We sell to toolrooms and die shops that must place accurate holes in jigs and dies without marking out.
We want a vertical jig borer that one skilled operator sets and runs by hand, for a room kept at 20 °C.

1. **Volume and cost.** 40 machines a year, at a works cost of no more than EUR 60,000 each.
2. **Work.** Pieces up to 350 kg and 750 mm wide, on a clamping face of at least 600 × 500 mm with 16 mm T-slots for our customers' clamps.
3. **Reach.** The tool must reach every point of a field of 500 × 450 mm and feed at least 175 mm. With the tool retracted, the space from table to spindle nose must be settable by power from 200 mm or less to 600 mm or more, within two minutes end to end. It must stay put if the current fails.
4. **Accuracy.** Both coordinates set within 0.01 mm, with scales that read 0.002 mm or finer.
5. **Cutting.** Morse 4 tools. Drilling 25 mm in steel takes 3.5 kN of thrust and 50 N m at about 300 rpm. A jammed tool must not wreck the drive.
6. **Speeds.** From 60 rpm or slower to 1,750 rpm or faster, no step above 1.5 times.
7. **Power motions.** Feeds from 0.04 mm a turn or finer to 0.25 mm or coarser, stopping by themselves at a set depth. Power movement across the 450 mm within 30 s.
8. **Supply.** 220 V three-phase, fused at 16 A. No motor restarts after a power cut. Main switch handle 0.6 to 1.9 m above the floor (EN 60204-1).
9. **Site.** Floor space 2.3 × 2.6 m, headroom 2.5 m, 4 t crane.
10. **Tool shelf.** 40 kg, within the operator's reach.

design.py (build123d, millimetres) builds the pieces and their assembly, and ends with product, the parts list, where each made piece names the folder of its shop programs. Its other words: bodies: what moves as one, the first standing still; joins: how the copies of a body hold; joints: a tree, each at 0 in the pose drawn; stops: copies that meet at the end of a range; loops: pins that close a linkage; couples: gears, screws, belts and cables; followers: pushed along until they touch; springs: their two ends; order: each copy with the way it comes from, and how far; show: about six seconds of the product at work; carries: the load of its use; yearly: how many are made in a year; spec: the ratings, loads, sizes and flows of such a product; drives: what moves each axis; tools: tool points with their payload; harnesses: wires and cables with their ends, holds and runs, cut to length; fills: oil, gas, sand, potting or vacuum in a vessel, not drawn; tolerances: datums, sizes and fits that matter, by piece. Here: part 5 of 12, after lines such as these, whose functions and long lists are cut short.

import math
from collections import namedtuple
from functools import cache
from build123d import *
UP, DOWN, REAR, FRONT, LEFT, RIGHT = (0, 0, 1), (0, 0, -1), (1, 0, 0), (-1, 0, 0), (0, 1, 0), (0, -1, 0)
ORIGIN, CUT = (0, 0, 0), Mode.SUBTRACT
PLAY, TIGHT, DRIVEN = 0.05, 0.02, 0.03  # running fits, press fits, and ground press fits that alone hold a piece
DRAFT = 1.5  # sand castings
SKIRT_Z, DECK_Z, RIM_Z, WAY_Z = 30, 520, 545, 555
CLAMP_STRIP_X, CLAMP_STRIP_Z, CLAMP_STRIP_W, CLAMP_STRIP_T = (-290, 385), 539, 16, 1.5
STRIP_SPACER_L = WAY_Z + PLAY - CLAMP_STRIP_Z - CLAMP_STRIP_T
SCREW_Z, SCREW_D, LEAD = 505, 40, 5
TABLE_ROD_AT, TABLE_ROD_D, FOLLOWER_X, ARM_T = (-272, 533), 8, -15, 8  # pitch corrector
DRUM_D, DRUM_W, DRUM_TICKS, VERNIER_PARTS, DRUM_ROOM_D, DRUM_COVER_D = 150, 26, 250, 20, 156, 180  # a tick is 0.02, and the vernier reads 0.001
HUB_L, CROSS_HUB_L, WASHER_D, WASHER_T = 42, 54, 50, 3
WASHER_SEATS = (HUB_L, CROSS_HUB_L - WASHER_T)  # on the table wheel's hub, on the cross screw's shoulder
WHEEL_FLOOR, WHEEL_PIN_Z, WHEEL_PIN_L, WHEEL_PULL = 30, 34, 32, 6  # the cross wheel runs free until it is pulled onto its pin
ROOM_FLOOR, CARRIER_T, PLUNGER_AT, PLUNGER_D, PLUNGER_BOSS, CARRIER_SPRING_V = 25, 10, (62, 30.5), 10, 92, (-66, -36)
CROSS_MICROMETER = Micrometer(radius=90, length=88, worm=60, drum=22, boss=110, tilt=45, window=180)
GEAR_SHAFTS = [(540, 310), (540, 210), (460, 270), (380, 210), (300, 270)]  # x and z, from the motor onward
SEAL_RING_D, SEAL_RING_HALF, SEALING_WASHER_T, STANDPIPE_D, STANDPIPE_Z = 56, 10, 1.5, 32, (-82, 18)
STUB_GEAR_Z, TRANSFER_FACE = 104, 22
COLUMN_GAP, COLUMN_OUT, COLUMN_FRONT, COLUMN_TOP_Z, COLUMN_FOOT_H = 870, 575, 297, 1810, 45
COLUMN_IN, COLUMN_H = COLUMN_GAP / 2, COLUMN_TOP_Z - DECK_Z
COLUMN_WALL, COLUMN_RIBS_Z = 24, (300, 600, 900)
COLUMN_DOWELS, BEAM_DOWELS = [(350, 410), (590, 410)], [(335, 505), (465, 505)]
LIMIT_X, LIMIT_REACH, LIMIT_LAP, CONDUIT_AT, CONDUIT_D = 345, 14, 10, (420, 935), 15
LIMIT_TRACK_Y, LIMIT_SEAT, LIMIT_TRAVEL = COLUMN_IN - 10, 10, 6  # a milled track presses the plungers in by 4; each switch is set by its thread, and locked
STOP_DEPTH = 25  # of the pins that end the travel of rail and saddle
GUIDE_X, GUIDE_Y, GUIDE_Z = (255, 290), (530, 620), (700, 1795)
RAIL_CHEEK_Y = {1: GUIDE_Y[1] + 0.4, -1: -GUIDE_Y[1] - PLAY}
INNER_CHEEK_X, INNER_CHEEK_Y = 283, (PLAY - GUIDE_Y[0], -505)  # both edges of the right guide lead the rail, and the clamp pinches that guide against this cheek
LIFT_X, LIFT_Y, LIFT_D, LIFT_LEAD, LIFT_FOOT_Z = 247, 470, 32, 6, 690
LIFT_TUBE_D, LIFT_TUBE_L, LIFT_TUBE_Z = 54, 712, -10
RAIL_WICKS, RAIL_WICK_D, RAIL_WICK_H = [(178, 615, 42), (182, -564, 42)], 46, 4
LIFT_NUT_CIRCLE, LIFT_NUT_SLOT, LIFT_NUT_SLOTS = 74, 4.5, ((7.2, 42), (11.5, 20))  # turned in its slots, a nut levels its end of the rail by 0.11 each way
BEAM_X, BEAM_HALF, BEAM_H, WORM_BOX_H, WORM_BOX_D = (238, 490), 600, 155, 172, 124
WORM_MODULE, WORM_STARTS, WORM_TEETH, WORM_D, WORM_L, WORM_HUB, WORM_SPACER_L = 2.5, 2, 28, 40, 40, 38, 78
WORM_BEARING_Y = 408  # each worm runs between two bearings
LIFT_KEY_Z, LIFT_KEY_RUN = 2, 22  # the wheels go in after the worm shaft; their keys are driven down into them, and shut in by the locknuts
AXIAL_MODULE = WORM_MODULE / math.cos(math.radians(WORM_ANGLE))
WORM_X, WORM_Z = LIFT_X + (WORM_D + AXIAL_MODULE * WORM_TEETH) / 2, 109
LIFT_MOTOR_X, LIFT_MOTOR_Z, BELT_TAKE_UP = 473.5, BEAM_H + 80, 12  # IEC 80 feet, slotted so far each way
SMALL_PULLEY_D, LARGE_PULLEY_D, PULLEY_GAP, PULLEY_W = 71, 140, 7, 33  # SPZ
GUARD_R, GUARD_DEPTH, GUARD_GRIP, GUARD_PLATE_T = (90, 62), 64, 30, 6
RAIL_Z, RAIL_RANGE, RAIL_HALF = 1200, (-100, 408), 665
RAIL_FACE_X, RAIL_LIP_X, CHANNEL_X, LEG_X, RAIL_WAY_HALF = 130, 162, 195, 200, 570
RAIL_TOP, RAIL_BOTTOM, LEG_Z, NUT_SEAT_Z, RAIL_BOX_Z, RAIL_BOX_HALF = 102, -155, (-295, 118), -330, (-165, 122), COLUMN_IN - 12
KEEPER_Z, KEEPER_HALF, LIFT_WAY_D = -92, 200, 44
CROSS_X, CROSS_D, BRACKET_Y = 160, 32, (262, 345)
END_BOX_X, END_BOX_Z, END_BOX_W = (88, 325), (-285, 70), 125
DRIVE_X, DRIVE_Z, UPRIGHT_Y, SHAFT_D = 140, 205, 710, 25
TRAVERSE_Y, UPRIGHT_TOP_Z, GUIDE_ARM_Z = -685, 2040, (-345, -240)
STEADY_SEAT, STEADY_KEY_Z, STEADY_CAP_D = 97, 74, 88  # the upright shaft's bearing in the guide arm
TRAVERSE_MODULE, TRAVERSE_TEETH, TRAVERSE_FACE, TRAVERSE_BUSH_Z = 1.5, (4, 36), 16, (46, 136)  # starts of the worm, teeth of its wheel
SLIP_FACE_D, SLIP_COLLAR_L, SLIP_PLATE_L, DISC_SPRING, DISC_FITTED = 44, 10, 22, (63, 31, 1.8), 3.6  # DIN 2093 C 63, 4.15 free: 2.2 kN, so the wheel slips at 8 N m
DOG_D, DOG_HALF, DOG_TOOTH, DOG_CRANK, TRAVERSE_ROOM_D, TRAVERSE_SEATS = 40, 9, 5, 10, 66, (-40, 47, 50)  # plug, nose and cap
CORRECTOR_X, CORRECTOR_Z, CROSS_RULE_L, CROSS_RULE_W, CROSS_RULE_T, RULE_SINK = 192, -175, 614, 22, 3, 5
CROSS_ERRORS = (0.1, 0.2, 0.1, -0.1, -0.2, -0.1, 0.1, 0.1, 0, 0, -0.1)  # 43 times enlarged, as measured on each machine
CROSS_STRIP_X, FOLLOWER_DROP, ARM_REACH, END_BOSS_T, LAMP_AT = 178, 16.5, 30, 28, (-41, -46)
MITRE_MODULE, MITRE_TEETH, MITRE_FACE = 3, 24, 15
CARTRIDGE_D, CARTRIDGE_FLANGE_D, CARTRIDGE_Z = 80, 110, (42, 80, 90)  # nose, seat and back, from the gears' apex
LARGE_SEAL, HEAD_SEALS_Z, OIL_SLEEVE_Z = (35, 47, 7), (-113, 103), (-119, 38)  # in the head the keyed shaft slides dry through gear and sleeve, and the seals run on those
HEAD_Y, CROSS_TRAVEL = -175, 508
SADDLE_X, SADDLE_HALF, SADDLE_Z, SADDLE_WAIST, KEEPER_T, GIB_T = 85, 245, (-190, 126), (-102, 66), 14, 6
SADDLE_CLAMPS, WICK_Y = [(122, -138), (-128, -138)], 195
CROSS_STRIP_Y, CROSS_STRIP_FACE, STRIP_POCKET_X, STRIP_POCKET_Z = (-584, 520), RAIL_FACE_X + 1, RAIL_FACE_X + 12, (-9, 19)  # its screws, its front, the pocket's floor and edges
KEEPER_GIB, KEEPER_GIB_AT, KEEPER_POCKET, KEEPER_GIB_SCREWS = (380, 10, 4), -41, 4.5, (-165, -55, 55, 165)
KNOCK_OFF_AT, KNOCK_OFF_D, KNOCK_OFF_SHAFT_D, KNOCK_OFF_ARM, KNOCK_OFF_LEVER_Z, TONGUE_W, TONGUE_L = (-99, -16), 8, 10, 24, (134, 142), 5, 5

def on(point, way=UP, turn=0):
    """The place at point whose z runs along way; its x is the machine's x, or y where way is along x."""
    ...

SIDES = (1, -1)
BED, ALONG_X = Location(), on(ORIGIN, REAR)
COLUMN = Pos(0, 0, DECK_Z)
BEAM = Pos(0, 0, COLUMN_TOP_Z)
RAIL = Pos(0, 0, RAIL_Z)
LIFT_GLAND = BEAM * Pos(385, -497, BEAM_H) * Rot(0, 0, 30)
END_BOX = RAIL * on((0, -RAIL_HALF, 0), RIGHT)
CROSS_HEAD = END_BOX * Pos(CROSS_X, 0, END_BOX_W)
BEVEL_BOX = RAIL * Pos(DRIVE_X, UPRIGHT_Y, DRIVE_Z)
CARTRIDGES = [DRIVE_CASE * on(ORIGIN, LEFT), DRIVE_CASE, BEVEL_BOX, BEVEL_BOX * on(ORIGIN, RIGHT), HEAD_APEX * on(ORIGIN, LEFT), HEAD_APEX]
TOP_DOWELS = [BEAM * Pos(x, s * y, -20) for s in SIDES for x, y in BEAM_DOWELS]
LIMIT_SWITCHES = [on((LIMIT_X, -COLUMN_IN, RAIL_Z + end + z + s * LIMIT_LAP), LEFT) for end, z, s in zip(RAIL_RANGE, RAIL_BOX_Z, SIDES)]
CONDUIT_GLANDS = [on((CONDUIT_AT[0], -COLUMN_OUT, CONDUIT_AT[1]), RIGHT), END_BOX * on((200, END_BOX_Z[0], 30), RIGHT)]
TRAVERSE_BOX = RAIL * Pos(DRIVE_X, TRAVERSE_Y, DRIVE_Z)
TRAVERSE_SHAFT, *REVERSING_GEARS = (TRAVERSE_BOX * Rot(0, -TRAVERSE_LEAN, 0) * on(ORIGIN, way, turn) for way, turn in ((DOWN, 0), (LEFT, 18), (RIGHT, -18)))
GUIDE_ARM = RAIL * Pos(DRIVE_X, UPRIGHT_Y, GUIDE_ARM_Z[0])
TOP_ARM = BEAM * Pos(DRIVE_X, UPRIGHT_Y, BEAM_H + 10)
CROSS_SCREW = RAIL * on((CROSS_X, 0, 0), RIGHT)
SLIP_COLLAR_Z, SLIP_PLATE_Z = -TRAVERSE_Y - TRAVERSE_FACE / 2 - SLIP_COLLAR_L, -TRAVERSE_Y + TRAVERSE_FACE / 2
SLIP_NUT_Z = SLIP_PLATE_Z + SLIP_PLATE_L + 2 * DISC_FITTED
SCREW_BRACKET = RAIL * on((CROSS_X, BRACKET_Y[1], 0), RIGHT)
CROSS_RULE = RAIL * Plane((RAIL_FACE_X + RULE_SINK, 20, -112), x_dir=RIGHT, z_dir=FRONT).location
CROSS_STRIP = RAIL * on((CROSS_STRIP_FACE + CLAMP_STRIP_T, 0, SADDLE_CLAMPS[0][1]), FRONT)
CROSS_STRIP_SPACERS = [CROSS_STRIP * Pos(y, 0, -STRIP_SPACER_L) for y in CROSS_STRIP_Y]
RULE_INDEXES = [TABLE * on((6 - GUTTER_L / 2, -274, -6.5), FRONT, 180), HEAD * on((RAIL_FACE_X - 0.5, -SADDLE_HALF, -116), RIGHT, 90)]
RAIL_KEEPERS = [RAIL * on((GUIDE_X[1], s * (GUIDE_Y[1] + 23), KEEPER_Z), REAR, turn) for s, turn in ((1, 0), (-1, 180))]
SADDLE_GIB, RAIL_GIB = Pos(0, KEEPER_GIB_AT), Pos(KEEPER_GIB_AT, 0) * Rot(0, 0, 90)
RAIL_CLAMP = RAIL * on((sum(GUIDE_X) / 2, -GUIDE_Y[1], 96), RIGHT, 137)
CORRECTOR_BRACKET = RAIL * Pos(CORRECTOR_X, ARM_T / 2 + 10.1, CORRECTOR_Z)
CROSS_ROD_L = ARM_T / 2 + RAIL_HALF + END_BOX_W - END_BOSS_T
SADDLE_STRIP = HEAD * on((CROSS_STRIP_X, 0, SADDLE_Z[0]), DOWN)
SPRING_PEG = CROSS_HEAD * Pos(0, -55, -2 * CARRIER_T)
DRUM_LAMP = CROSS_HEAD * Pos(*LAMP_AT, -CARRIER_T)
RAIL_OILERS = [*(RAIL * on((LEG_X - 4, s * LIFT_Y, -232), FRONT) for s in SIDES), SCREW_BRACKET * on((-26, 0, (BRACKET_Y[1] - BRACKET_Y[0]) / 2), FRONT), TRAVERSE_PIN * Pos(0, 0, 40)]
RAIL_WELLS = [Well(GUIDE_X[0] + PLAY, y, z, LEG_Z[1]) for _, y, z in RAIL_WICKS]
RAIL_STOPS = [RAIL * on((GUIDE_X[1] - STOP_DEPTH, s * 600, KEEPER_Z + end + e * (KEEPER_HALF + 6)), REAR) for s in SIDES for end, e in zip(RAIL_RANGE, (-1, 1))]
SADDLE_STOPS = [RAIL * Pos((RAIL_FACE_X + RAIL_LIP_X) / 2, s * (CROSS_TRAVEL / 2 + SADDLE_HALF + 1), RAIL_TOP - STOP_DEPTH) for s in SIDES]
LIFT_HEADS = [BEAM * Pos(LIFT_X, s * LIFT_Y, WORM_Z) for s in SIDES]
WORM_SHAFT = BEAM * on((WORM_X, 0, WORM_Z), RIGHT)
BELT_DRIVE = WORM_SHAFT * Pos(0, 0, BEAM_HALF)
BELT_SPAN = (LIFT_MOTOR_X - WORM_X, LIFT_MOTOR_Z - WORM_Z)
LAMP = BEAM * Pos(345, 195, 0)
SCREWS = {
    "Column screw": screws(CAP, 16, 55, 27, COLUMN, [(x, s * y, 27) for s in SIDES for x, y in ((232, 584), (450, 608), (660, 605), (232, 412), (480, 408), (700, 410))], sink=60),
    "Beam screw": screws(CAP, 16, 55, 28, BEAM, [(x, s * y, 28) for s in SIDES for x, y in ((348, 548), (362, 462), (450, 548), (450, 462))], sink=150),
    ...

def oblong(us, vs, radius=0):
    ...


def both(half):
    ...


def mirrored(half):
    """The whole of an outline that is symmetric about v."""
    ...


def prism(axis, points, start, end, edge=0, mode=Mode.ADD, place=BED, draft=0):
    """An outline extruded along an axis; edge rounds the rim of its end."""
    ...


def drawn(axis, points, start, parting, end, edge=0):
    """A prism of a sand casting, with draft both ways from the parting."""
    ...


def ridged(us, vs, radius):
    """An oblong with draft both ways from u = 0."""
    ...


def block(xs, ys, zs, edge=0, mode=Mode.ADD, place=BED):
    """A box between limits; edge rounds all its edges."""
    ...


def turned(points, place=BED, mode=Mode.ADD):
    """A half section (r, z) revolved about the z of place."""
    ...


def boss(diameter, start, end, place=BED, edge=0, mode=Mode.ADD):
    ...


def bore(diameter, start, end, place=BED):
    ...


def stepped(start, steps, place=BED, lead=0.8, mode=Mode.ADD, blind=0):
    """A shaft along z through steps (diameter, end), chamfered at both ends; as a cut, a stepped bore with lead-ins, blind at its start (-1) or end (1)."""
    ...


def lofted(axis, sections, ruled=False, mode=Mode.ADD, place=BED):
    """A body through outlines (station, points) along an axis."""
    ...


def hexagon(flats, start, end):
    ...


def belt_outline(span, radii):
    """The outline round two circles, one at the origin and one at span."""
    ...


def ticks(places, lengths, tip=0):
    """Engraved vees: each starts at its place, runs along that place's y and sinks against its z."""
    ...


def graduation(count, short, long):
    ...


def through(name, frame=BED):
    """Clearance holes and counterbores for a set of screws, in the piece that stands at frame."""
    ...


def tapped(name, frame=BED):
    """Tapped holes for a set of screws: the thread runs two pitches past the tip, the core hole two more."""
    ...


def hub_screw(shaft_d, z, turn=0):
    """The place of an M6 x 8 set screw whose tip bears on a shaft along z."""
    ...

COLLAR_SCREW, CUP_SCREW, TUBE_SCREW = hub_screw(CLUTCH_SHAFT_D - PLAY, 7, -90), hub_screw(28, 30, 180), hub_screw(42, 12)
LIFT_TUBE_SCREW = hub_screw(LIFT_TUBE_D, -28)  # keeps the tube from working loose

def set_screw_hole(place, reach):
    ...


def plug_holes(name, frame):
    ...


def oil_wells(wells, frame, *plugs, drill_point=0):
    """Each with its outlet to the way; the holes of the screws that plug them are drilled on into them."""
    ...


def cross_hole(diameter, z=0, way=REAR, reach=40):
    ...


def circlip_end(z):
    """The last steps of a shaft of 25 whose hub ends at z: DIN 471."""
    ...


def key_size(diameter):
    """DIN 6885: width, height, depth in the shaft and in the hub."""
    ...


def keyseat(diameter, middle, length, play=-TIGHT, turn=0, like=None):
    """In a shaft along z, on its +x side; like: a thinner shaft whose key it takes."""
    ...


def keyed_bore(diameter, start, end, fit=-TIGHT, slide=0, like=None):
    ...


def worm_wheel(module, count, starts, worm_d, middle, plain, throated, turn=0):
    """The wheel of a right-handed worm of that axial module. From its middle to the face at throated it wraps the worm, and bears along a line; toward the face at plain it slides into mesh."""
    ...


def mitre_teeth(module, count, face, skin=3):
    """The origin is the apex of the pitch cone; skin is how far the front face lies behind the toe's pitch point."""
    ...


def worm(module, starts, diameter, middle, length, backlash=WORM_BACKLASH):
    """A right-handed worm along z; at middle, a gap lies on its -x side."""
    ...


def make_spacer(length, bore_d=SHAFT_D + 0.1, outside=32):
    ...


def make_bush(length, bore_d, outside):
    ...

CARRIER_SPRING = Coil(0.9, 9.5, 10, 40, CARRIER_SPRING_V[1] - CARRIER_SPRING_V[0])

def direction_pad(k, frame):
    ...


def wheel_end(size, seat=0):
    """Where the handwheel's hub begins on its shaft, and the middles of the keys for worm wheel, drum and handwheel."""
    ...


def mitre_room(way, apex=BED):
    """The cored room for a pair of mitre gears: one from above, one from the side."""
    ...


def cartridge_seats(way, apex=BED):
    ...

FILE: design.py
def make_sliding_mitre():
    """With a seat for the head's oil sleeve, and a land for its seal."""
    land, width = LARGE_SEAL[0], LARGE_SEAL[2]
    with BuildPart() as wheel:
        front = mitre_teeth(MITRE_MODULE, MITRE_TEETH, MITRE_FACE)
        stepped(MITRE_MODULE * MITRE_TEETH / 2, [(47, CARTRIDGE_Z[0]), (40, CARTRIDGE_Z[2] - 2), (37.7, CARTRIDGE_Z[2] + 1), (40, HEAD_SEALS_Z[1] - 1), (land, HEAD_SEALS_Z[1] + width + 2)])
        keyed_bore(SHAFT_D, front, HEAD_SEALS_Z[1] + width + 2, PLAY)
        stepped(front, [(land - 2 * TIGHT, OIL_SLEEVE_Z[1])], lead=0.5, mode=CUT, blind=1)
        bore(PEG_D, 0, 21, on((0, 0, MITRE_KEY_Z), REAR))
    return wheel.part


def make_oil_sleeve():
    with BuildPart() as sleeve:
        stepped(OIL_SLEEVE_Z[0], [(LARGE_SEAL[0], OIL_SLEEVE_Z[1])], lead=1)
        stepped(OIL_SLEEVE_Z[0], [(SHAFT_D + 1, OIL_SLEEVE_Z[1])], mode=CUT)
    return sleeve.part


def make_feather_key():
    """Its peg keeps it in the gear while the shaft slides."""
    width, height, depth, _ = key_size(SHAFT_D)
    floor = SHAFT_D / 2 - depth + 0.2
    with BuildPart() as key:
        prism("x", oblong(both(width / 2), both(20), width / 2), floor, floor + height)
        boss(PEG_D + TIGHT, floor, 19.5, ALONG_X)
    return key.part


def make_cartridge():
    nose, seat, back = CARTRIDGE_Z
    with BuildPart() as cartridge:
        stepped(nose, [(CARTRIDGE_D - PLAY, seat), (CARTRIDGE_FLANGE_D, back)])
        stepped(nose, [(68, nose + 15), (61, back - 15), (68, back)], mode=CUT)
        through("Cartridge screw", CARTRIDGES[0])
    return cartridge.part


def make_cartridge_spacer():
    return make_spacer(CARTRIDGE_Z[2] - CARTRIDGE_Z[0] - 30, 40.1, 47)


def make_cartridge_cap(shape, sealed=False):
    """shape: the outside, from the rim inward, as (r, z, radius)."""
    height, (d, outside, width), seal = shape[-1][1], LARGE_SEAL, HEAD_SEALS_Z[1] - CARTRIDGE_Z[2]
    inside = [(d / 2 + 1, height), (d / 2 + 1, seal + width), (outside / 2, seal + width), (outside / 2, seal), (31, seal)] if sealed else [(13, height), (13, 24), (31, 24)]
    with BuildPart() as cap:
        turned([(31, 0), (CARTRIDGE_FLANGE_D / 2, 0), *shape, *inside])
        through("Cartridge cap screw", CARTRIDGES[1] * Pos(0, 0, CARTRIDGE_Z[2]))
    return cap.part


TALL_CAP = [(55, 34, 5), (40, 36), (39, 50, 4)]
NOSE_CAP = [(55, 18, 4), (44, 22), (35, 98, 5), (17, 100), (17, 134, 2)]
FLAT_CAP = [(55, 12, 3), (40, 12), (36, 22, 3)]
MITRE_KEY_Z, PEG_D = 66, 7


def make_mitre_stub():
    """In the head, the slot in its end drives the oil pump."""
    *_, (_, end) = steps = circlip_end(STUB_GEAR_Z + TRANSFER_FACE)
    with BuildPart() as stub:
        stepped(30, steps)
        keyseat(SHAFT_D, MITRE_KEY_Z, 40)
        keyseat(SHAFT_D, STUB_GEAR_Z + TRANSFER_FACE / 2, 20)
        tongue(end - TONGUE_L, end, mode=CUT)
    return stub.part


def make_upright_shaft():
    """From the apex of the gear that drives it; its keyway is open at that end, and a second one balances it."""
    with BuildPart() as shaft:
        stepped(30, [(SHAFT_D, UPRIGHT_L - 15), (20, UPRIGHT_L)])
        for turn in (0, 180):
            keyseat(SHAFT_D, (UPRIGHT_L - 110) / 2, UPRIGHT_L - 110, PLAY, turn)
    return shaft.part


UPRIGHT_L, CROSS_SHAFT_L = UPRIGHT_TOP_Z - GEAR_SHAFTS[-1][1], UPRIGHT_Y - TRAVERSE_Y


# ---------------------------------------------------------------- columns and top beam

def column_rear(z):
    """The rear edge, at a height above the deck."""
    return 482 + 0.238 * (COLUMN_H - z)


def column_plan(rear, flare=0, toe=0):
    inner, outer, front = COLUMN_IN - flare, COLUMN_OUT + flare, COLUMN_FRONT - toe / 4
    return [(front, inner, 9), (rear + flare, inner, 30), (rear + flare, outer, 40), (264 - toe, outer, 12), (264 - toe, 524 - flare, 12), (front, 520 - flare, 8)]


@cache
def column_casting():
    foot, top = COLUMN_FOOT_H, COLUMN_H
    with BuildPart() as core:
        prism("y", [(COLUMN_FRONT + 30, -5), (695, -5), (column_rear(380) - COLUMN_WALL, 380), (column_rear(top - 55) - COLUMN_WALL, top - 55, 15), (COLUMN_FRONT + 30, top - 55, 15)], COLUMN_IN + COLUMN_WALL, COLUMN_OUT - COLUMN_WALL)
        for z in COLUMN_RIBS_Z:
            block((0, 800), (0, 800), (z, z + 18), mode=CUT)
        prism("z", oblong((378, 432), (478, 532), 20), 0, top + 5)
        prism("z", oblong((266, 350), (522, 562), 12), -5, foot + 10)  # lightens the toe
    with BuildPart() as column:
        prism("z", [(166, 390, 55), (756, 390, 40), (756, 630, 105), (166, 630, 98)], 0, foot, edge=11)
        lofted("z", [(foot, column_plan(724, 17, 62)), (foot + 14, column_plan(724, 8, 40)), (foot + 45, column_plan(723, 2, 16)), (foot + 85, column_plan(722, 0.3, 3)), (foot + 125, column_plan(720))])
        lofted("z", [(foot + 125, column_plan(720)), (260, column_plan(715)), (350, column_plan(703)), (440, column_plan(column_rear(440)))])
        lofted("z", [(440, column_plan(column_rear(440))), (top - 14, column_plan(column_rear(top - 14)))], ruled=True)
        prism("z", oblong((266, 492), (COLUMN_IN - 6, COLUMN_OUT + 18), 16), top - 14, top)
        block((GUIDE_X[0] + PLAY, GUIDE_X[1] - PLAY), GUIDE_Y, (GUIDE_Z[0] - DECK_Z, GUIDE_Z[1] - DECK_Z))
        add(core.part, mode=CUT)
        bore(60, 0, 200, Pos(LIFT_X, LIFT_Y))
        bore(46, COLUMN_IN - 1, COLUMN_IN + COLUMN_WALL + 1, on((440, 0, 780), LEFT))  # core and lifting hole
    return column.part


@cache
def make_left_column():
    with BuildPart() as column:
        add(column_casting())
        for centre in COLUMN_DOWELS:
            bore(12, 0, COLUMN_FOOT_H + 5, Pos(*centre))
        for centre in BEAM_DOWELS:
            bore(12, COLUMN_H - 20, COLUMN_H, Pos(*centre))
        through("Column screw", COLUMN)
        tapped("Beam screw", COLUMN)
        for place in RAIL_STOPS:
            bore(12, -1, STOP_DEPTH, COLUMN.inverse() * place)
    return column.part


GUIDE_REBATE = oblong((GUIDE_X[0] - 5, INNER_CHEEK_X + 3), (-GUIDE_Y[0], INNER_CHEEK_Y[1]))


def make_right_column():
    with BuildPart() as column:
        add(make_left_column())
        mirror(about=Plane.XZ, mode=Mode.REPLACE)
        for place in (*LIMIT_SWITCHES, CONDUIT_GLANDS[0]):
            bore(16 if place in LIMIT_SWITCHES else 20, -COLUMN_WALL, 0, COLUMN.inverse() * place)
        for place in LIMIT_SWITCHES:
            bore(36, -LIMIT_SEAT, 0, COLUMN.inverse() * place)
        prism("z", GUIDE_REBATE, *(z - DECK_Z for z in GUIDE_Z), mode=CUT)
    return column.part


THRUST_Z, WORM_WHEEL_Z = -32, (-16, 12)  # from the worm's axis
FAR_BEARING = -LIFT_Y - WORM_L / 2 - WORM_SPACER_L - 14
INNER_BEARINGS = (-WORM_BEARING_Y - 14, WORM_BEARING_Y)
WORM_SHAFT_GROOVES = [z + side for z in INNER_BEARINGS for side in (-1.3, 14)]  # DIN 471


@cache
def beam_casting():
    front, rear = BEAM_X
    with BuildPart() as beam:
        prism("y", [(266, 0), (rear, 0), (rear, BEAM_H, 12), (front, BEAM_H, 14), (front, 50, 30), (284, 46, 6), (284, 12, 5), (266, 12)], *both(BEAM_HALF))
        for s in SIDES:
            place = Pos(LIFT_X, s * LIFT_Y, 0)
            prism("z", oblong((266, rear + 2), sorted((s * 425, s * BEAM_HALF)), 10), 0, 60)
            turned([(0, 54), (WORM_BOX_D / 2, 54, 36), (WORM_BOX_D / 2, WORM_BOX_H, 3), (0, WORM_BOX_H)], place)
            lofted("z", [(z, [(-reach, -wide / 2, 20), (10, -wide), (10, wide), (-reach, wide / 2, 20)]) for z, reach, wide in ((70, 22, 84), (108, 42, 102), (BEAM_H - 4, 44, 104))], place=place)
        # crown, ear for the top arm, shelf for the motor
        prism("x", [(-410, BEAM_H - 14), (410, BEAM_H - 14), (410, BEAM_H - 2), (0, BEAM_H + 28, 5000), (-410, BEAM_H - 2)], front + 18, rear - 16)
        lofted("z", [(40, oblong((270, 345), (540, 594), 20)), (135, oblong((250, 352), (540, 684), 30)), (BEAM_H + 10, oblong((248, 352), (540, 690), 30))], ruled=True)
        prism("y", [(rear - 5, 55), (LIFT_MOTOR_X + 84, 85, 20), (LIFT_MOTOR_X + 84, BEAM_H, 5), (rear - 20, BEAM_H)], -BEAM_HALF + 20, -420)
        prism("y", [(304, 22, 10), (rear - 22, 22, 10), (rear - 22, BEAM_H - 20, 10), (front + 22, BEAM_H - 20, 10), (front + 22, 70, 10), (304, 68, 10)], *both(400), mode=CUT)
        with BuildPart(mode=CUT):
            prism("y", oblong((344, rear - 22), (30, BEAM_H - 26), 10), *both(BEAM_HALF - 50))
            for place in SCREWS["Beam screw"].places:
                bore(46, 0, BEAM_H, BEAM.inverse() * place)
            for s in SIDES:
                block((344, 364), (s * 400, s * BEAM_HALF), (0, BEAM_H), mode=CUT)
        for y in (-270, -90, 90, 270):
            prism("x", oblong((y - 55, y + 55), (20, 40), 10), 280, 320, mode=CUT)
            prism("x", oblong((y - 55, y + 55), (48, 108), 30), rear - 30, rear, mode=CUT)
        prism("z", [(374, -522, 8), (430, -522, 8), (430, -478, 8), (384, -478, 4), (374, -488, 4)], 0, 40, mode=CUT)  # way of the cables
    return beam.part


def make_top_beam():
    """The worm boxes are packed with grease."""
    shaft = BEAM.inverse() * WORM_SHAFT
    with BuildPart() as beam:
        add(beam_casting())
        bore(47, FAR_BEARING, BEAM_HALF, shaft)
        bore(40, FAR_BEARING - 4, FAR_BEARING, shaft)
        bore(14, 0, 22, BEAM.inverse() * LAMP)
        for place in TOP_DOWELS:
            bore(12, 20, 43, BEAM.inverse() * place)
        for place in LIFT_HEADS:
            stepped(-66, [(30, THRUST_Z), (52, THRUST_Z + 10), (84, WORM_BOX_H - WORM_Z)], BEAM.inverse() * place, mode=CUT, blind=1)
        turned([(0, -30), (9.25, -30), (9.25, -14), (10, -14), (10, 0), (0, 0)], BEAM.inverse() * LIFT_GLAND, CUT)
        through("Beam screw", BEAM)
        for name in ("Worm box cap screw", "Guard plate screw", "Lift motor screw", "Top arm screw", "Lamp screw"):
            tapped(name, BEAM)
    return beam.part


def make_worm_box_cap():
    with BuildPart() as cap:
        turned([(0, 16), (10, 16), (10, -22), (18, -22), (20, -5), (42 - PLAY, -5), (42 - PLAY, 0), (60, 0), (60, 14, 3), (36, 17), (20, 27, 8), (0, 27)])
        through("Worm box cap screw", LIFT_HEADS[0] * Pos(0, 0, WORM_BOX_H - WORM_Z))
    return cap.part


LIFT_THREAD = (LIFT_FOOT_Z - COLUMN_TOP_Z - WORM_Z, -545)


def make_lift_screw():  # Tr 32 x 6, within its tube and the rail
    with BuildPart() as screw:
        stepped(LIFT_THREAD[0], [(LIFT_D, LIFT_THREAD[1]), (30 - PLAY, THRUST_Z + 2), (30, WORM_WHEEL_Z[0]), (SHAFT_D, WORM_WHEEL_Z[1] + 10), (20 - PLAY, WORM_BOX_H - WORM_Z + 12)])
        keyseat(SHAFT_D, LIFT_KEY_Z + LIFT_KEY_RUN / 2, 20 + LIFT_KEY_RUN)
    return screw.part

def make_lift_wheel():
    with BuildPart() as wheel:
        worm_wheel(AXIAL_MODULE, WORM_TEETH, WORM_STARTS, WORM_D, 0, -10, 10)
        boss(48, *WORM_WHEEL_Z)
        keyed_bore(SHAFT_D, *WORM_WHEEL_Z)
    return wheel.part


def make_lift_worm():
    with BuildPart() as screw:
        worm(AXIAL_MODULE, WORM_STARTS, WORM_D, 0, WORM_L)
        boss(32, WORM_L / 2 - 1, WORM_HUB)
        bore(20, -WORM_L / 2, WORM_HUB)
        cross_hole(6, WORM_HUB - 9)
    return screw.part


def make_worm_shaft():
    end = BEAM_HALF + GUARD_PLATE_T + GUARD_DEPTH + 12
    with BuildPart() as shaft:
        stepped(FAR_BEARING - 2, [*(step for z in WORM_SHAFT_GROOVES for step in ((20, z), (19, z + 1.3))), (20, end - 30)])
        prism("z", oblong(both(7), both(7), 2), end - 31, end)  # square for a hand crank
        keyseat(20, BEAM_HALF + PULLEY_GAP + PULLEY_W / 2, 25)
        for s in SIDES:
            cross_hole(6, s * LIFT_Y + WORM_HUB - 9)
    return shaft.part


def make_lift_motor():
    with BuildPart() as motor:  # IEC 80 feet
        turned([(0, 0), (26, 0), (28, -6), (70, -10, 16), (70, -32), (74, -32), (74, -38), (69, -38), (69, -185), (78, -185), (78, -262, 26), (0, -262)])
        for k in range(9):
            block((66, 78), both(2), (-180, -42), place=Rot(0, 0, 15 * k - 5))
        for z in (-50, -150):
            block(both(82), (-80, -70), (z - 15, z + 15))
        block(both(40), (-72, -50), (-160, -40))
        prism("x", oblong((-40, 56), (-190, -85), 12), -40, -102, edge=10)
        bore(20, -200, 0)
        for s in SIDES:
            for z in (-50, -150):
                prism("y", oblong(sorted((s * (58.5 - BELT_TAKE_UP), s * 90)), (z - 5, z + 5), 5), -81, -69, mode=CUT)
    return motor.part


GROOVE_Z = 21
PULLEY_SCREWS = {d: hub_screw(d, 6.5, 90) for d in (19, 20)}


def make_pulley(pitch_d, shaft_d):
    r, flare = pitch_d / 2, math.tan(math.radians(18))
    with BuildPart() as pulley:
        turned([(0, 0), (20, 0), (20, GROOVE_Z - 8), (r + 2, GROOVE_Z - 8), (r + 2, GROOVE_Z - 4.25 - 2 * flare), (r - 9, GROOVE_Z - 4.25 + 9 * flare), (r - 9, GROOVE_Z + 4.25 - 9 * flare),
                (r + 2, GROOVE_Z + 4.25 + 2 * flare), (r + 2, GROOVE_Z + 8), (20, GROOVE_Z + 8), (20, PULLEY_W), (0, PULLEY_W)])
        keyed_bore(shaft_d, 0, PULLEY_W)
        set_screw_hole(PULLEY_SCREWS[shaft_d], 3)
    return pulley.part


def make_belt():
    flare = math.tan(math.radians(18))
    ring = lambda out: belt_outline(BELT_SPAN, (LARGE_PULLEY_D / 2 + out, SMALL_PULLEY_D / 2 + out))
    wide, narrow = 4.25 + 2 * flare, 4.25 - 6 * flare
    with BuildPart() as belt:
        prism("z", ring(2), -wide + 0.1, wide - 0.1)
        lofted("z", [(-wide, ring(2)), (-narrow, ring(-6)), (narrow, ring(-6)), (wide, ring(2))], ruled=True, mode=CUT)
    return belt.part


def make_guard_plate():
    with BuildPart() as plate:
        prism("z", belt_outline(BELT_SPAN, GUARD_R), 0, GUARD_PLATE_T)
        bore(40, 0, GUARD_PLATE_T)
        bore(56, 0, GUARD_PLATE_T, Pos(*BELT_SPAN))
        through("Guard plate screw", BELT_DRIVE)
        tapped("Belt guard screw", BELT_DRIVE)
    return plate.part


def guard_room():
    frame = BELT_DRIVE * Pos(0, 0, GUARD_PLATE_T)
    with BuildPart() as room:
        prism("z", belt_outline(BELT_SPAN, [r - 5 for r in GUARD_R]), 0, GUARD_DEPTH - 5, edge=9, draft=DRAFT)
        for place in SCREWS["Belt guard screw"].places:
            bore(18, -GUARD_GRIP, 31, frame.inverse() * place)
    return room.part


def guard_casting():
    with BuildPart() as guard:
        prism("z", belt_outline(BELT_SPAN, GUARD_R), 0, GUARD_DEPTH, edge=14, draft=DRAFT)
        add(guard_room(), mode=CUT)
    return guard.part


def make_belt_guard():
    with BuildPart() as guard:
        add(guard_casting())
        bore(52, 0, GUARD_DEPTH)
        through("Belt guard screw", BELT_DRIVE * Pos(0, 0, GUARD_PLATE_T))
    return guard.part


ARM_SEAT, ARM_TURN = UPRIGHT_TOP_Z - TOP_ARM.position.Z, Rot(0, 0, -30)


def top_arm_casting():
    with BuildPart() as arm:
        prism("z", oblong((110, 208), (-138, -22), 28), 0, 14, edge=3, draft=DRAFT)
        sections = (10, 20, ARM_SEAT - 26, ARM_SEAT + 4, 9), (100, 24, 18, 54, 11), (165, 27, 2, 36, 11), (190, 22, 2, 22, 6)
        lofted("x", [(x, mirrored([(half, low, r), (half - 1.5, high, r)])) for x, half, low, high, r in sections], place=ARM_TURN)
        turned([(0, ARM_SEAT - 32), (32, ARM_SEAT - 32), (30.5, ARM_SEAT + 10, 10), (0, ARM_SEAT + 10)])
    return arm.part


def make_top_arm():
    with BuildPart() as arm:
        add(top_arm_casting())
        stepped(ARM_SEAT - 32, [(47, ARM_SEAT - 1), (40, ARM_SEAT + 2)], mode=CUT, blind=1)
        through("Top arm screw", TOP_ARM)
    return arm.part


def make_work_lamp():
    with BuildPart() as lamp:
        prism("y", [(-45, 0), (30, 0), (30, -32), (112, -62), (108, -70), (-45, -72)], *both(195))
        prism("y", [(-43, -31.5), (28, -31.5), (106, -63), (104, -75), (-43, -75)], *both(193), mode=CUT)
        boss(26, -194, 194, on((28, 0, -54), LEFT))
        through("Lamp screw", LAMP)
    return lamp.part


def make_drum_lamp():
    with BuildPart() as lamp:
        turned([(0, -24), (5, -24), (5, 0), (5.5, 0), (5.5, 2), (4, 2), (4, 24, 3.5), (0, 24)])
    return lamp.part


def make_limit_switch():
    with BuildPart() as switch:
        stepped(-45, [(16, 1)])
        hexagon(19, 0, 5)
        bore(10, -11 - LIMIT_TRAVEL, 5)
    return switch.part


def make_limit_plunger():
    with BuildPart() as plunger:
        boss(10 - PLAY, -11, LIMIT_REACH, edge=4.9)
    return plunger.part


# ---------------------------------------------------------------- cross rail

RAMPS = [[(LIMIT_TRACK_Y, z + s * 10), (LIMIT_TRACK_Y, z), (LIMIT_TRACK_Y - 6, z)] for z, s in zip(RAIL_BOX_Z, SIDES)]  # for the limit switches
WAY_GROOVES = [oblong(sorted((s * (GUIDE_Y[0] + 1), s * (GUIDE_Y[1] - 1))), (z - 4, z + 4), 4) for s, (_, _, z) in zip(SIDES, RAIL_WICKS)]  # they spread the wicks' oil
RULE_POCKET = oblong((-6, CROSS_RULE_L + 6), (0, CROSS_RULE_W), 5)
STRIP_POCKET = oblong((CROSS_STRIP_Y[0] - 14, CROSS_STRIP_Y[1] + 14), [SADDLE_CLAMPS[0][1] + z for z in STRIP_POCKET_Z], 6)


@cache
def rail_casting():
    back, lip = GUIDE_X[0], RAIL_LIP_X - PLAY
    with BuildPart() as rail:
        prism("y", [(RAIL_FACE_X, RAIL_BOTTOM), (lip, RAIL_BOTTOM), (lip, -130), (back, -130), (back, 76), (lip, 76), (lip, RAIL_TOP), (RAIL_FACE_X, RAIL_TOP)], -RAIL_HALF, RAIL_WAY_HALF)
        prism("y", [(back, RAIL_BOX_Z[0]), (410, RAIL_BOX_Z[0], 40), (410, RAIL_BOX_Z[1], 40), (back, RAIL_BOX_Z[1], 12)], *both(RAIL_BOX_HALF))
        prism("x", oblong((RAIL_WAY_HALF - 20, RAIL_HALF), (-150, 70), 18), LEG_X, 178, edge=6)
        block((RAIL_FACE_X, back), (-RAIL_HALF, -590), (0, LEG_Z[1]))
        block((back, INNER_CHEEK_X), INNER_CHEEK_Y, LEG_Z)
        block((LIMIT_X - 15, LIMIT_X + 15), (-LIMIT_TRACK_Y, -RAIL_BOX_HALF), RAIL_BOX_Z)
        for s in SIDES:
            prism("x", oblong(sorted((s * 412, s * RAIL_HALF)), LEG_Z, 9), back, LEG_X, edge=5)
            block(GUIDE_X, (RAIL_CHEEK_Y[s], s * RAIL_HALF), LEG_Z)
            turned([(0, NUT_SEAT_Z), (46, NUT_SEAT_Z), (46, 122), (42, 140, 5), (0, 140)], Pos(LIFT_X, s * LIFT_Y))
            turned([(0, 4), (0, -2), (31, -2), (29, 10, 3), (16, 10), (14, 4)], on((LEG_X, s * LIFT_Y, -232), FRONT))  # oiler boss of the nut
            bore(LIFT_WAY_D, NUT_SEAT_Z, 110, Pos(LIFT_X, s * LIFT_Y))
        prism("x", oblong((-590, 592), (-72, 68), 22), RAIL_FACE_X, CHANNEL_X, edge=8, mode=CUT)
        prism("x", [(-594, 12), (-538, 12, 14), (-538, 70), (-594, 70)], CHANNEL_X + 1, RAIL_WICKS[1][0])
        for at in RAIL_WICKS:
            boss(RAIL_WICK_D, 0, RAIL_WICK_H, on(at, FRONT), edge=2)
        for ys in ((-390, -140), (-120, 120), (140, 390)):
            prism("y", [(222, -105, 12), (278, -105), (278, -142, 10), (388, -142, 20), (388, 100, 20), (278, 100, 10), (278, 52), (222, 52, 12)], *ys, mode=CUT)
            prism("x", oblong((sum(ys) / 2 - 60, sum(ys) / 2 + 60), both(55), 50), 380, 411, mode=CUT)
    return rail.part


def make_rail():
    with BuildPart() as rail:
        add(rail_casting())
        prism("z", RULE_POCKET, 0, RULE_SINK + 1, mode=CUT, place=RAIL.inverse() * CROSS_RULE)
        prism("x", STRIP_POCKET, RAIL_FACE_X, STRIP_POCKET_X, mode=CUT)
        for place in CROSS_STRIP_SPACERS:
            bore(14.5, 0, STRIP_SPACER_L, RAIL.inverse() * place)
        for ramp in RAMPS:
            prism("x", [(-y, z) for y, z in ramp], 315, 410, mode=CUT)
        for place in RAIL_OILERS[:2]:
            bore(8, -40, 0, RAIL.inverse() * place)
        bore(40, 580, RAIL_HALF, RAIL.inverse() * CROSS_SCREW)
        for s in SIDES:
            stepped(NUT_SEAT_Z, [(60, NUT_SEAT_Z + 92), (36, 140)], Pos(LIFT_X, s * LIFT_Y), mode=CUT, blind=-1)
        bore(16, 0, RAIL_HALF - GUIDE_Y[1], RAIL.inverse() * RAIL_CLAMP)
        for place in SADDLE_STOPS:
            bore(12, -1, STOP_DEPTH, RAIL.inverse() * place)
        oil_wells(RAIL_WELLS, RAIL, "Rail wick screw")
        for groove in WAY_GROOVES:
            prism("x", groove, GUIDE_X[0] - 1.5, GUIDE_X[0], mode=CUT)
        for name in ("Rail keeper screw", "Lift nut screw", "Bevel box screw", "Guide arm screw", "End box screw", "Traverse box screw", "Screw bracket screw",
                     "Cross rule screw", "Cross strip screw", "Corrector bracket screw", "Rail wick screw"):
            tapped(name, RAIL)
    return rail.part


def gib_seat(place):
    length, width, _ = KEEPER_GIB
    prism("z", oblong(both(length / 2 + 0.1), both(width / 2 + 0.1), 4), 0, KEEPER_POCKET, mode=CUT, place=place)
    for u in KEEPER_GIB_SCREWS:
        bore(8, 0, KEEPER_T, place * Pos(u, 0))
        bore(20, KEEPER_T, 2 * KEEPER_T, place * Pos(u, 0))


def make_keeper_gib():
    """Its screws take up the way's fore-and-aft play."""
    length, width, thickness = KEEPER_GIB
    with BuildPart() as gib:
        prism("z", oblong(both(length / 2), both(width / 2), 4), -PLAY, thickness - PLAY)
    return gib.part


def make_rail_keeper():
    with BuildPart() as keeper:
        prism("z", oblong((-62, 22), both(KEEPER_HALF), 6), 0, 22)
        gib_seat(RAIL_GIB)
        through("Rail keeper screw", RAIL_KEEPERS[0])
    return keeper.part


def make_lift_nut():
    with BuildPart() as nut:
        stepped(-42, [(92, 0), (60 - PLAY, 90)], lead=2)
        stepped(-42, [(LIFT_TUBE_D, LIFT_TUBE_Z - 3), (LIFT_TUBE_D + 1, LIFT_TUBE_Z), (36, 14), (LIFT_D, 90)], mode=CUT)
        for width, depth in LIFT_NUT_SLOTS:
            with BuildSketch(Plane.XY.offset(-42)):
                with PolarLocations(LIFT_NUT_CIRCLE / 2, 4, start_angle=45):
                    SlotCenterToCenter(2 * LIFT_NUT_SLOT, width, rotation=90)
            extrude(amount=depth, mode=CUT)
        set_screw_hole(LIFT_TUBE_SCREW, 12)
    return nut.part


def make_guard_tube(diameter, length):
    with BuildPart() as tube:
        stepped(-length, [(diameter, 0)])
        bore(diameter - 8, -length, 0)
    return tube.part


def bevel_box_casting():
    seat, flange = CARTRIDGE_Z[1], RAIL_HALF - UPRIGHT_Y
    with BuildPart() as box:
        turned([(0, -82), (58, -82, 22), (58, seat), (0, seat)])
        turned([(0, -74), (46, -74, 10), (50, -62), (68, -58, 14), (68, seat, 6), (0, seat)], on(ORIGIN, RIGHT))
        prism("y", [(18, -40), (18, -190, 30), (44, -215), (44, -328, 14), (115, -328, 14), (115, -92, 25), (50, -20)], flange, flange + 20)
        prism("x", [(flange + 10, -30), (45, -30), (40, -110, 60), (flange + 10, -280)], 26, 46)
        mitre_room(RIGHT)
    return box.part


def make_bevel_box():
    with BuildPart() as box:
        add(bevel_box_casting())
        cartridge_seats(RIGHT)
        bore(STANDPIPE_D, -85, 0)
        plug_holes("Bevel box", BEVEL_BOX)
        through("Bevel box screw", BEVEL_BOX)
        tapped("Cartridge cap screw", BEVEL_BOX)
    return box.part


def make_standpipe():
    """The upright shaft passes through the bevel box's oil in it."""
    return make_bush(STANDPIPE_Z[1] - STANDPIPE_Z[0], SHAFT_D + 1, STANDPIPE_D)


GUIDE_PAD, GUIDE_PARTING, GUIDE_ARM_H, TUBE_SOCKET_D = LEG_X - DRIVE_X, 70, GUIDE_ARM_Z[1] - GUIDE_ARM_Z[0], 42.3


def guide_arm_casting():
    """With stock on its pad."""
    height, pad = GUIDE_ARM_H, GUIDE_PAD
    with BuildPart() as arm:
        turned([(0, 0), (51, 0, 6), (53, GUIDE_PARTING), (52, height, 8), (0, height)])
        drawn("z", [(-42, -14, 12), (24, -138, 12), (pad - 1, -138, 12), (pad - 1, -40, 12), (38, 20, 12)], 38, GUIDE_PARTING, height - 4, edge=10)
        drawn("z", oblong((pad - 19, pad + 3), (-178, -95), 4), 48, GUIDE_PARTING, 134, edge=2)
    return arm.part


def make_guide_arm():
    with BuildPart() as arm:
        add(guide_arm_casting())
        split(bisect_by=Plane.YZ.offset(GUIDE_PAD), keep=Keep.BOTTOM)
        stepped(0, [(TUBE_SOCKET_D, 20), (SHAFT_D + 5, 48), (60, STEADY_SEAT - 15), (68, STEADY_SEAT), (STEADY_CAP_D + 1, GUIDE_ARM_H)], mode=CUT, blind=1)
        tapped("Steady cap screw", GUIDE_ARM)
        set_screw_hole(TUBE_SCREW, 25)
        through("Guide arm screw", GUIDE_ARM)
    return arm.part


def make_steady_sleeve():
    """It turns with the upright shaft and slides along it; so steadied, the shaft whirls only above 4,000 rpm."""
    with BuildPart() as sleeve:
        stepped(STEADY_KEY_Z - 22, [(40, STEADY_SEAT), (47, STEADY_SEAT + 3)], lead=0.5)
        keyed_bore(SHAFT_D, STEADY_KEY_Z - 22, STEADY_SEAT + 3, PLAY)
        bore(PEG_D, 0, 21, on((0, 0, STEADY_KEY_Z), REAR))
    return sleeve.part


def make_steady_cap():
    with BuildPart() as cap:
        stepped(STEADY_SEAT, [(STEADY_CAP_D, GUIDE_ARM_H)], lead=0.3)
        stepped(STEADY_SEAT, [(60, STEADY_SEAT + 4), (SHAFT_D + 2, GUIDE_ARM_H)], lead=0.5, mode=CUT)
        through("Steady cap screw", GUIDE_ARM)
    return cap.part


ZERO_ROD = END_BOX * on((126, -236, 0), DOWN)


SHAFT_SLOT = oblong((DRIVE_X + 22, DRIVE_X + 60), (-10, 37), 8)
SPRING_POCKET = oblong((-10, 4 + CARRIER_SPRING.fitted), both(10), 4.5)


def end_box_casting():
    (x0, x1), (z0, z1) = END_BOX_X, END_BOX_Z
    with BuildPart() as box:
        prism("z", oblong(END_BOX_X, END_BOX_Z, 24), 0, END_BOX_W, edge=18)
        boss(2 * CROSS_MICROMETER.radius, END_BOX_W, END_BOX_W - 30, Pos(CROSS_X, 0), edge=18)
        with BuildPart(mode=CUT):
            prism("z", oblong((x0 + 12, x1 - 12), (z0 + 12, z1 - 12), 12), 12, END_BOX_W - 12, edge=8)
            bore(176, END_BOX_W - END_BOSS_T, END_BOX_W, Pos(CROSS_X, 0))
            for place in SCREWS["End box screw"].places:
                bore(28, -5, 102, END_BOX.inverse() * place)
        prism("z", [(RAIL_FACE_X - 3, 50, 8), (RAIL_FACE_X - 3, -30), (RAIL_FACE_X, -50), (RAIL_FACE_X, -128, 8), (182, -128, 8), (182, -186, 4), (248, -186, 8), (248, 50, 8)], 0, 12, mode=CUT)
        prism("y", SHAFT_SLOT, 45, z1, mode=CUT)
        direction_pad(1, END_BOX)
    return box.part


def make_end_box():
    with BuildPart() as box:
        add(end_box_casting())
        for d, depth in ((60, END_BOSS_T), (DRUM_ROOM_D, CARRIER_T)):
            bore(d, END_BOX_W - depth, END_BOX_W, Pos(CROSS_X, 0))
        prism("z", SPRING_POCKET, -0.5, CARRIER_T, mode=CUT, place=END_BOX.inverse() * SPRING_PEG)
        bore(10, CARRIER_T - END_BOSS_T, 0, END_BOX.inverse() * DRUM_LAMP)
        bore(TABLE_ROD_D, END_BOX_W - 12, END_BOX_W - 4, Pos(CORRECTOR_X, CORRECTOR_Z))
        bore(8, -12, 0, END_BOX.inverse() * ZERO_ROD)
        bore(20, -12, 0, END_BOX.inverse() * CONDUIT_GLANDS[1])
        tapped("Direction plate screw", END_BOX)
        through("End box screw", END_BOX)
        through("Cross housing screw", END_BOX)
    return box.part


def make_vernier_disc():
    """It carries the cross vernier, and turns in the end box's wall."""
    with BuildPart() as disc:
        stepped(-END_BOSS_T - PLAY, [(60 - PLAY, PLAY - CARRIER_T), (DRUM_D, 0)])
        bore(34, -END_BOSS_T - PLAY, 0)
        bore(14, -CARRIER_T, 0, Pos(*LAMP_AT))
        bore(8, 0, 2 * CARRIER_T, CROSS_HEAD.inverse() * SPRING_PEG)
        tapped("Vernier screw", CROSS_HEAD)
        tapped("Vernier lever screw", CROSS_HEAD)
    return disc.part


def make_vernier_lever():
    """Its foot rests on the corrector's arm."""
    u, v, top = CORRECTOR_X + ARM_REACH - CROSS_X, CORRECTOR_Z + 3, -END_BOSS_T - PLAY
    with BuildPart() as lever:
        prism("z", [(-36, -22, 30), (u - 6, v + 22, 20), (u - 6, v, 6), (u + 6, v, 6), (u + 6, v + 30, 20), (36, -10, 30), (36, 36, 36), (-36, 36, 36)], top - ARM_T, top)
        bore(34, top - ARM_T, top)
        through("Vernier lever screw", CROSS_HEAD)
    return lever.part


COLLAR_L = 27
CROSS_THREAD = (COLLAR_L - BRACKET_Y[0], 575)


def make_cross_screw():  # Tr 32 x 5; the long lathe takes its thread drawn plain
    seat = RAIL_HALF + END_BOX_W
    hub, keys = wheel_end(CROSS_MICROMETER, seat)
    with BuildPart() as screw:
        stepped(-BRACKET_Y[1] - COLLAR_L - 40, [(SHAFT_D, -BRACKET_Y[1]), (SHAFT_D - PLAY, -BRACKET_Y[0]), (SHAFT_D, CROSS_THREAD[0]), (CROSS_D, CROSS_THREAD[1]),
                                                (CROSS_D - 0.5, SLIP_COLLAR_Z), (30, SLIP_NUT_Z + 12), (28, seat + CROSS_MICROMETER.drum), (SHAFT_D, hub),
                                                (SHAFT_D - PLAY, hub + WASHER_SEATS[1]), (16, hub + WASHER_SEATS[1] + WASHER_T + 16)])
        keyseat(30, SLIP_PLATE_Z + SLIP_PLATE_L / 2, 20)
        for middle in keys[:2]:
            keyseat(SHAFT_D, middle, 20)
        cross_hole(6, hub + WHEEL_PIN_Z)
    return screw.part


def make_screw_bracket():
    ends, foot = (PLAY, BRACKET_Y[1] - BRACKET_Y[0] - PLAY), CHANNEL_X - CROSS_X
    side = [(foot, 58), (foot - 15, 58, 2), (foot - 15, 26, 7), (-26, 26, 26)]
    with BuildPart() as bracket:
        prism("z", side + [(u, -v, *r) for u, v, *r in side[::-1]], *ends)
        stepped(ends[0], [(SHAFT_D, ends[1])], mode=CUT)
        bore(8, -16, 0, SCREW_BRACKET.inverse() * RAIL_OILERS[2])
        through("Screw bracket screw", SCREW_BRACKET)
    return bracket.part


CROSS_RULE_ZERO, CROSS_RULE_TICKS = 10, graduation(120, 5, 11)


def make_cross_rule():
    with BuildPart() as rule:
        block((0, CROSS_RULE_L), (0.2, CROSS_RULE_W - 0.2), (0, CROSS_RULE_T))
        ticks([Pos(CROSS_RULE_ZERO + LEAD * k, 0, CROSS_RULE_T) for k in range(len(CROSS_RULE_TICKS))], CROSS_RULE_TICKS)
        through("Cross rule screw", CROSS_RULE)
    return rule.part


def make_cross_strip():
    """It is stretched clear of the rail, for the saddle's jaws to pinch."""
    with BuildPart() as strip:
        prism("z", oblong((CROSS_STRIP_Y[0] - 10, CROSS_STRIP_Y[1] + 10), both(CLAMP_STRIP_W / 2), 3), 0, CLAMP_STRIP_T)
        through("Cross strip screw", CROSS_STRIP)
    return strip.part


INDEX_BEVEL = (9, 5), (0, 0.6)


def make_rule_index():
    with BuildPart() as index:
        prism("x", [(0, 0), (24, 0), (24, 5), *INDEX_BEVEL], *both(10))
        through("Index screw", RULE_INDEXES[0])
    return index.part


def make_corrector_bracket():
    with BuildPart() as bracket:
        prism("y", [(-9, -10, 8), (10, -10, 8), (10, 35, 6), (54, 35), (54, 45), (-9, 45)], *both(10))
        bore(TABLE_ROD_D, -10, 10, on(ORIGIN, LEFT))
        through("Corrector bracket screw", CORRECTOR_BRACKET)
    return bracket.part


CROSS_FOLLOWER = [(3 - FOLLOWER_DROP, 8, 3), (3 - FOLLOWER_DROP, CORRECTOR_X - CROSS_STRIP_X, 3), (-3 - FOLLOWER_DROP, CORRECTOR_X - CROSS_STRIP_X, 3), (-3 - FOLLOWER_DROP, -8, 8)]


def make_corrector_rod():
    journal = TABLE_ROD_D - PLAY
    with BuildPart() as rod:
        stepped(-18, [(journal, ARM_T), (14, CROSS_ROD_L - ARM_T), (journal, CROSS_ROD_L + END_BOSS_T - 4.1)], lead=0.5)
        cross_hole(4, ARM_T / 2, LEFT)
        cross_hole(4, CROSS_ROD_L - ARM_T / 2)
    return rod.part


def make_saddle_strip():
    half = CROSS_TRAVEL / 2 + 11
    edge = [(error, 2 * half * k / (len(CROSS_ERRORS) - 1) - half) for k, error in enumerate(CROSS_ERRORS[::-1])]
    with BuildPart() as strip:
        prism("z", [*edge, (-27, half, 2), (-27, -half, 2)], 0, 3)
        through("Saddle strip screw", SADDLE_STRIP)
    return strip.part


# Power traverse: a dog on the cross shaft takes either of two mitre gears, and these turn the cross screw by a leaning worm shaft: 0.74 a turn of the spindle, 37 to 1,475 a minute.
# The worm wheel drives by friction, and slips at 3 kN of thrust: against a stop, a clamp or the fine worm. Sealed needle bearings keep the oil in the box; from an oiler below them, oil runs down the shaft to the worm.

TRAVERSE_DOME = [(0, -60), (56, -60, 42)]
TRAVERSE_FOOT, TRAVERSE_SILL, TRAVERSE_STEP = LEG_Z[1] - DRIVE_Z, END_BOX_Z[1] + 1 - DRIVE_Z, -RAIL_HALF - TRAVERSE_Y - 0.5


def traverse_room():
    with BuildPart() as room:
        boss(TRAVERSE_ROOM_D + 2, 0, 36, TRAVERSE_BOX.inverse() * TRAVERSE_SHAFT, edge=4)
        boss(36, 30, TRAVERSE_BUSH_Z[0] + 2, TRAVERSE_BOX.inverse() * TRAVERSE_SHAFT)
    return room.part


def traverse_casting():
    """It parts on x = 0; with stock on its seats."""
    _, nose, cap = TRAVERSE_SEATS
    with BuildPart() as box:
        turned([*TRAVERSE_DOME, (56, nose + 1, 11), (0, nose + 5)], on(ORIGIN, LEFT))
        turned([(0, 0), (37, 0), (37, cap + 5), (0, cap + 7)])
        with BuildPart():
            lofted("z", [(TRAVERSE_FOOT - 6, ridged((-36, 62), (-30, 66), 24)), (-20, ridged((-40, 56), (-38, 40), 30))], ruled=True)
            prism("z", ridged((-10, 92), (TRAVERSE_STEP, 100), 8), TRAVERSE_FOOT - 6, TRAVERSE_FOOT + 8)
            prism("y", [(-100, TRAVERSE_FOOT - 1), (0, TRAVERSE_FOOT - 4), (100, TRAVERSE_FOOT - 1), (0, TRAVERSE_FOOT - 100)], *both(110), mode=CUT)
        drawn("x", oblong((TRAVERSE_STEP + 2, 98), (TRAVERSE_FOOT, TRAVERSE_FOOT + 17), 4), -6, 0, 88)
        drawn("x", oblong((-26, TRAVERSE_STEP + 3), (TRAVERSE_SILL - 3, TRAVERSE_FOOT + 10), 8), -12, 0, 62, edge=5)
        add(traverse_room(), mode=CUT)
    return box.part
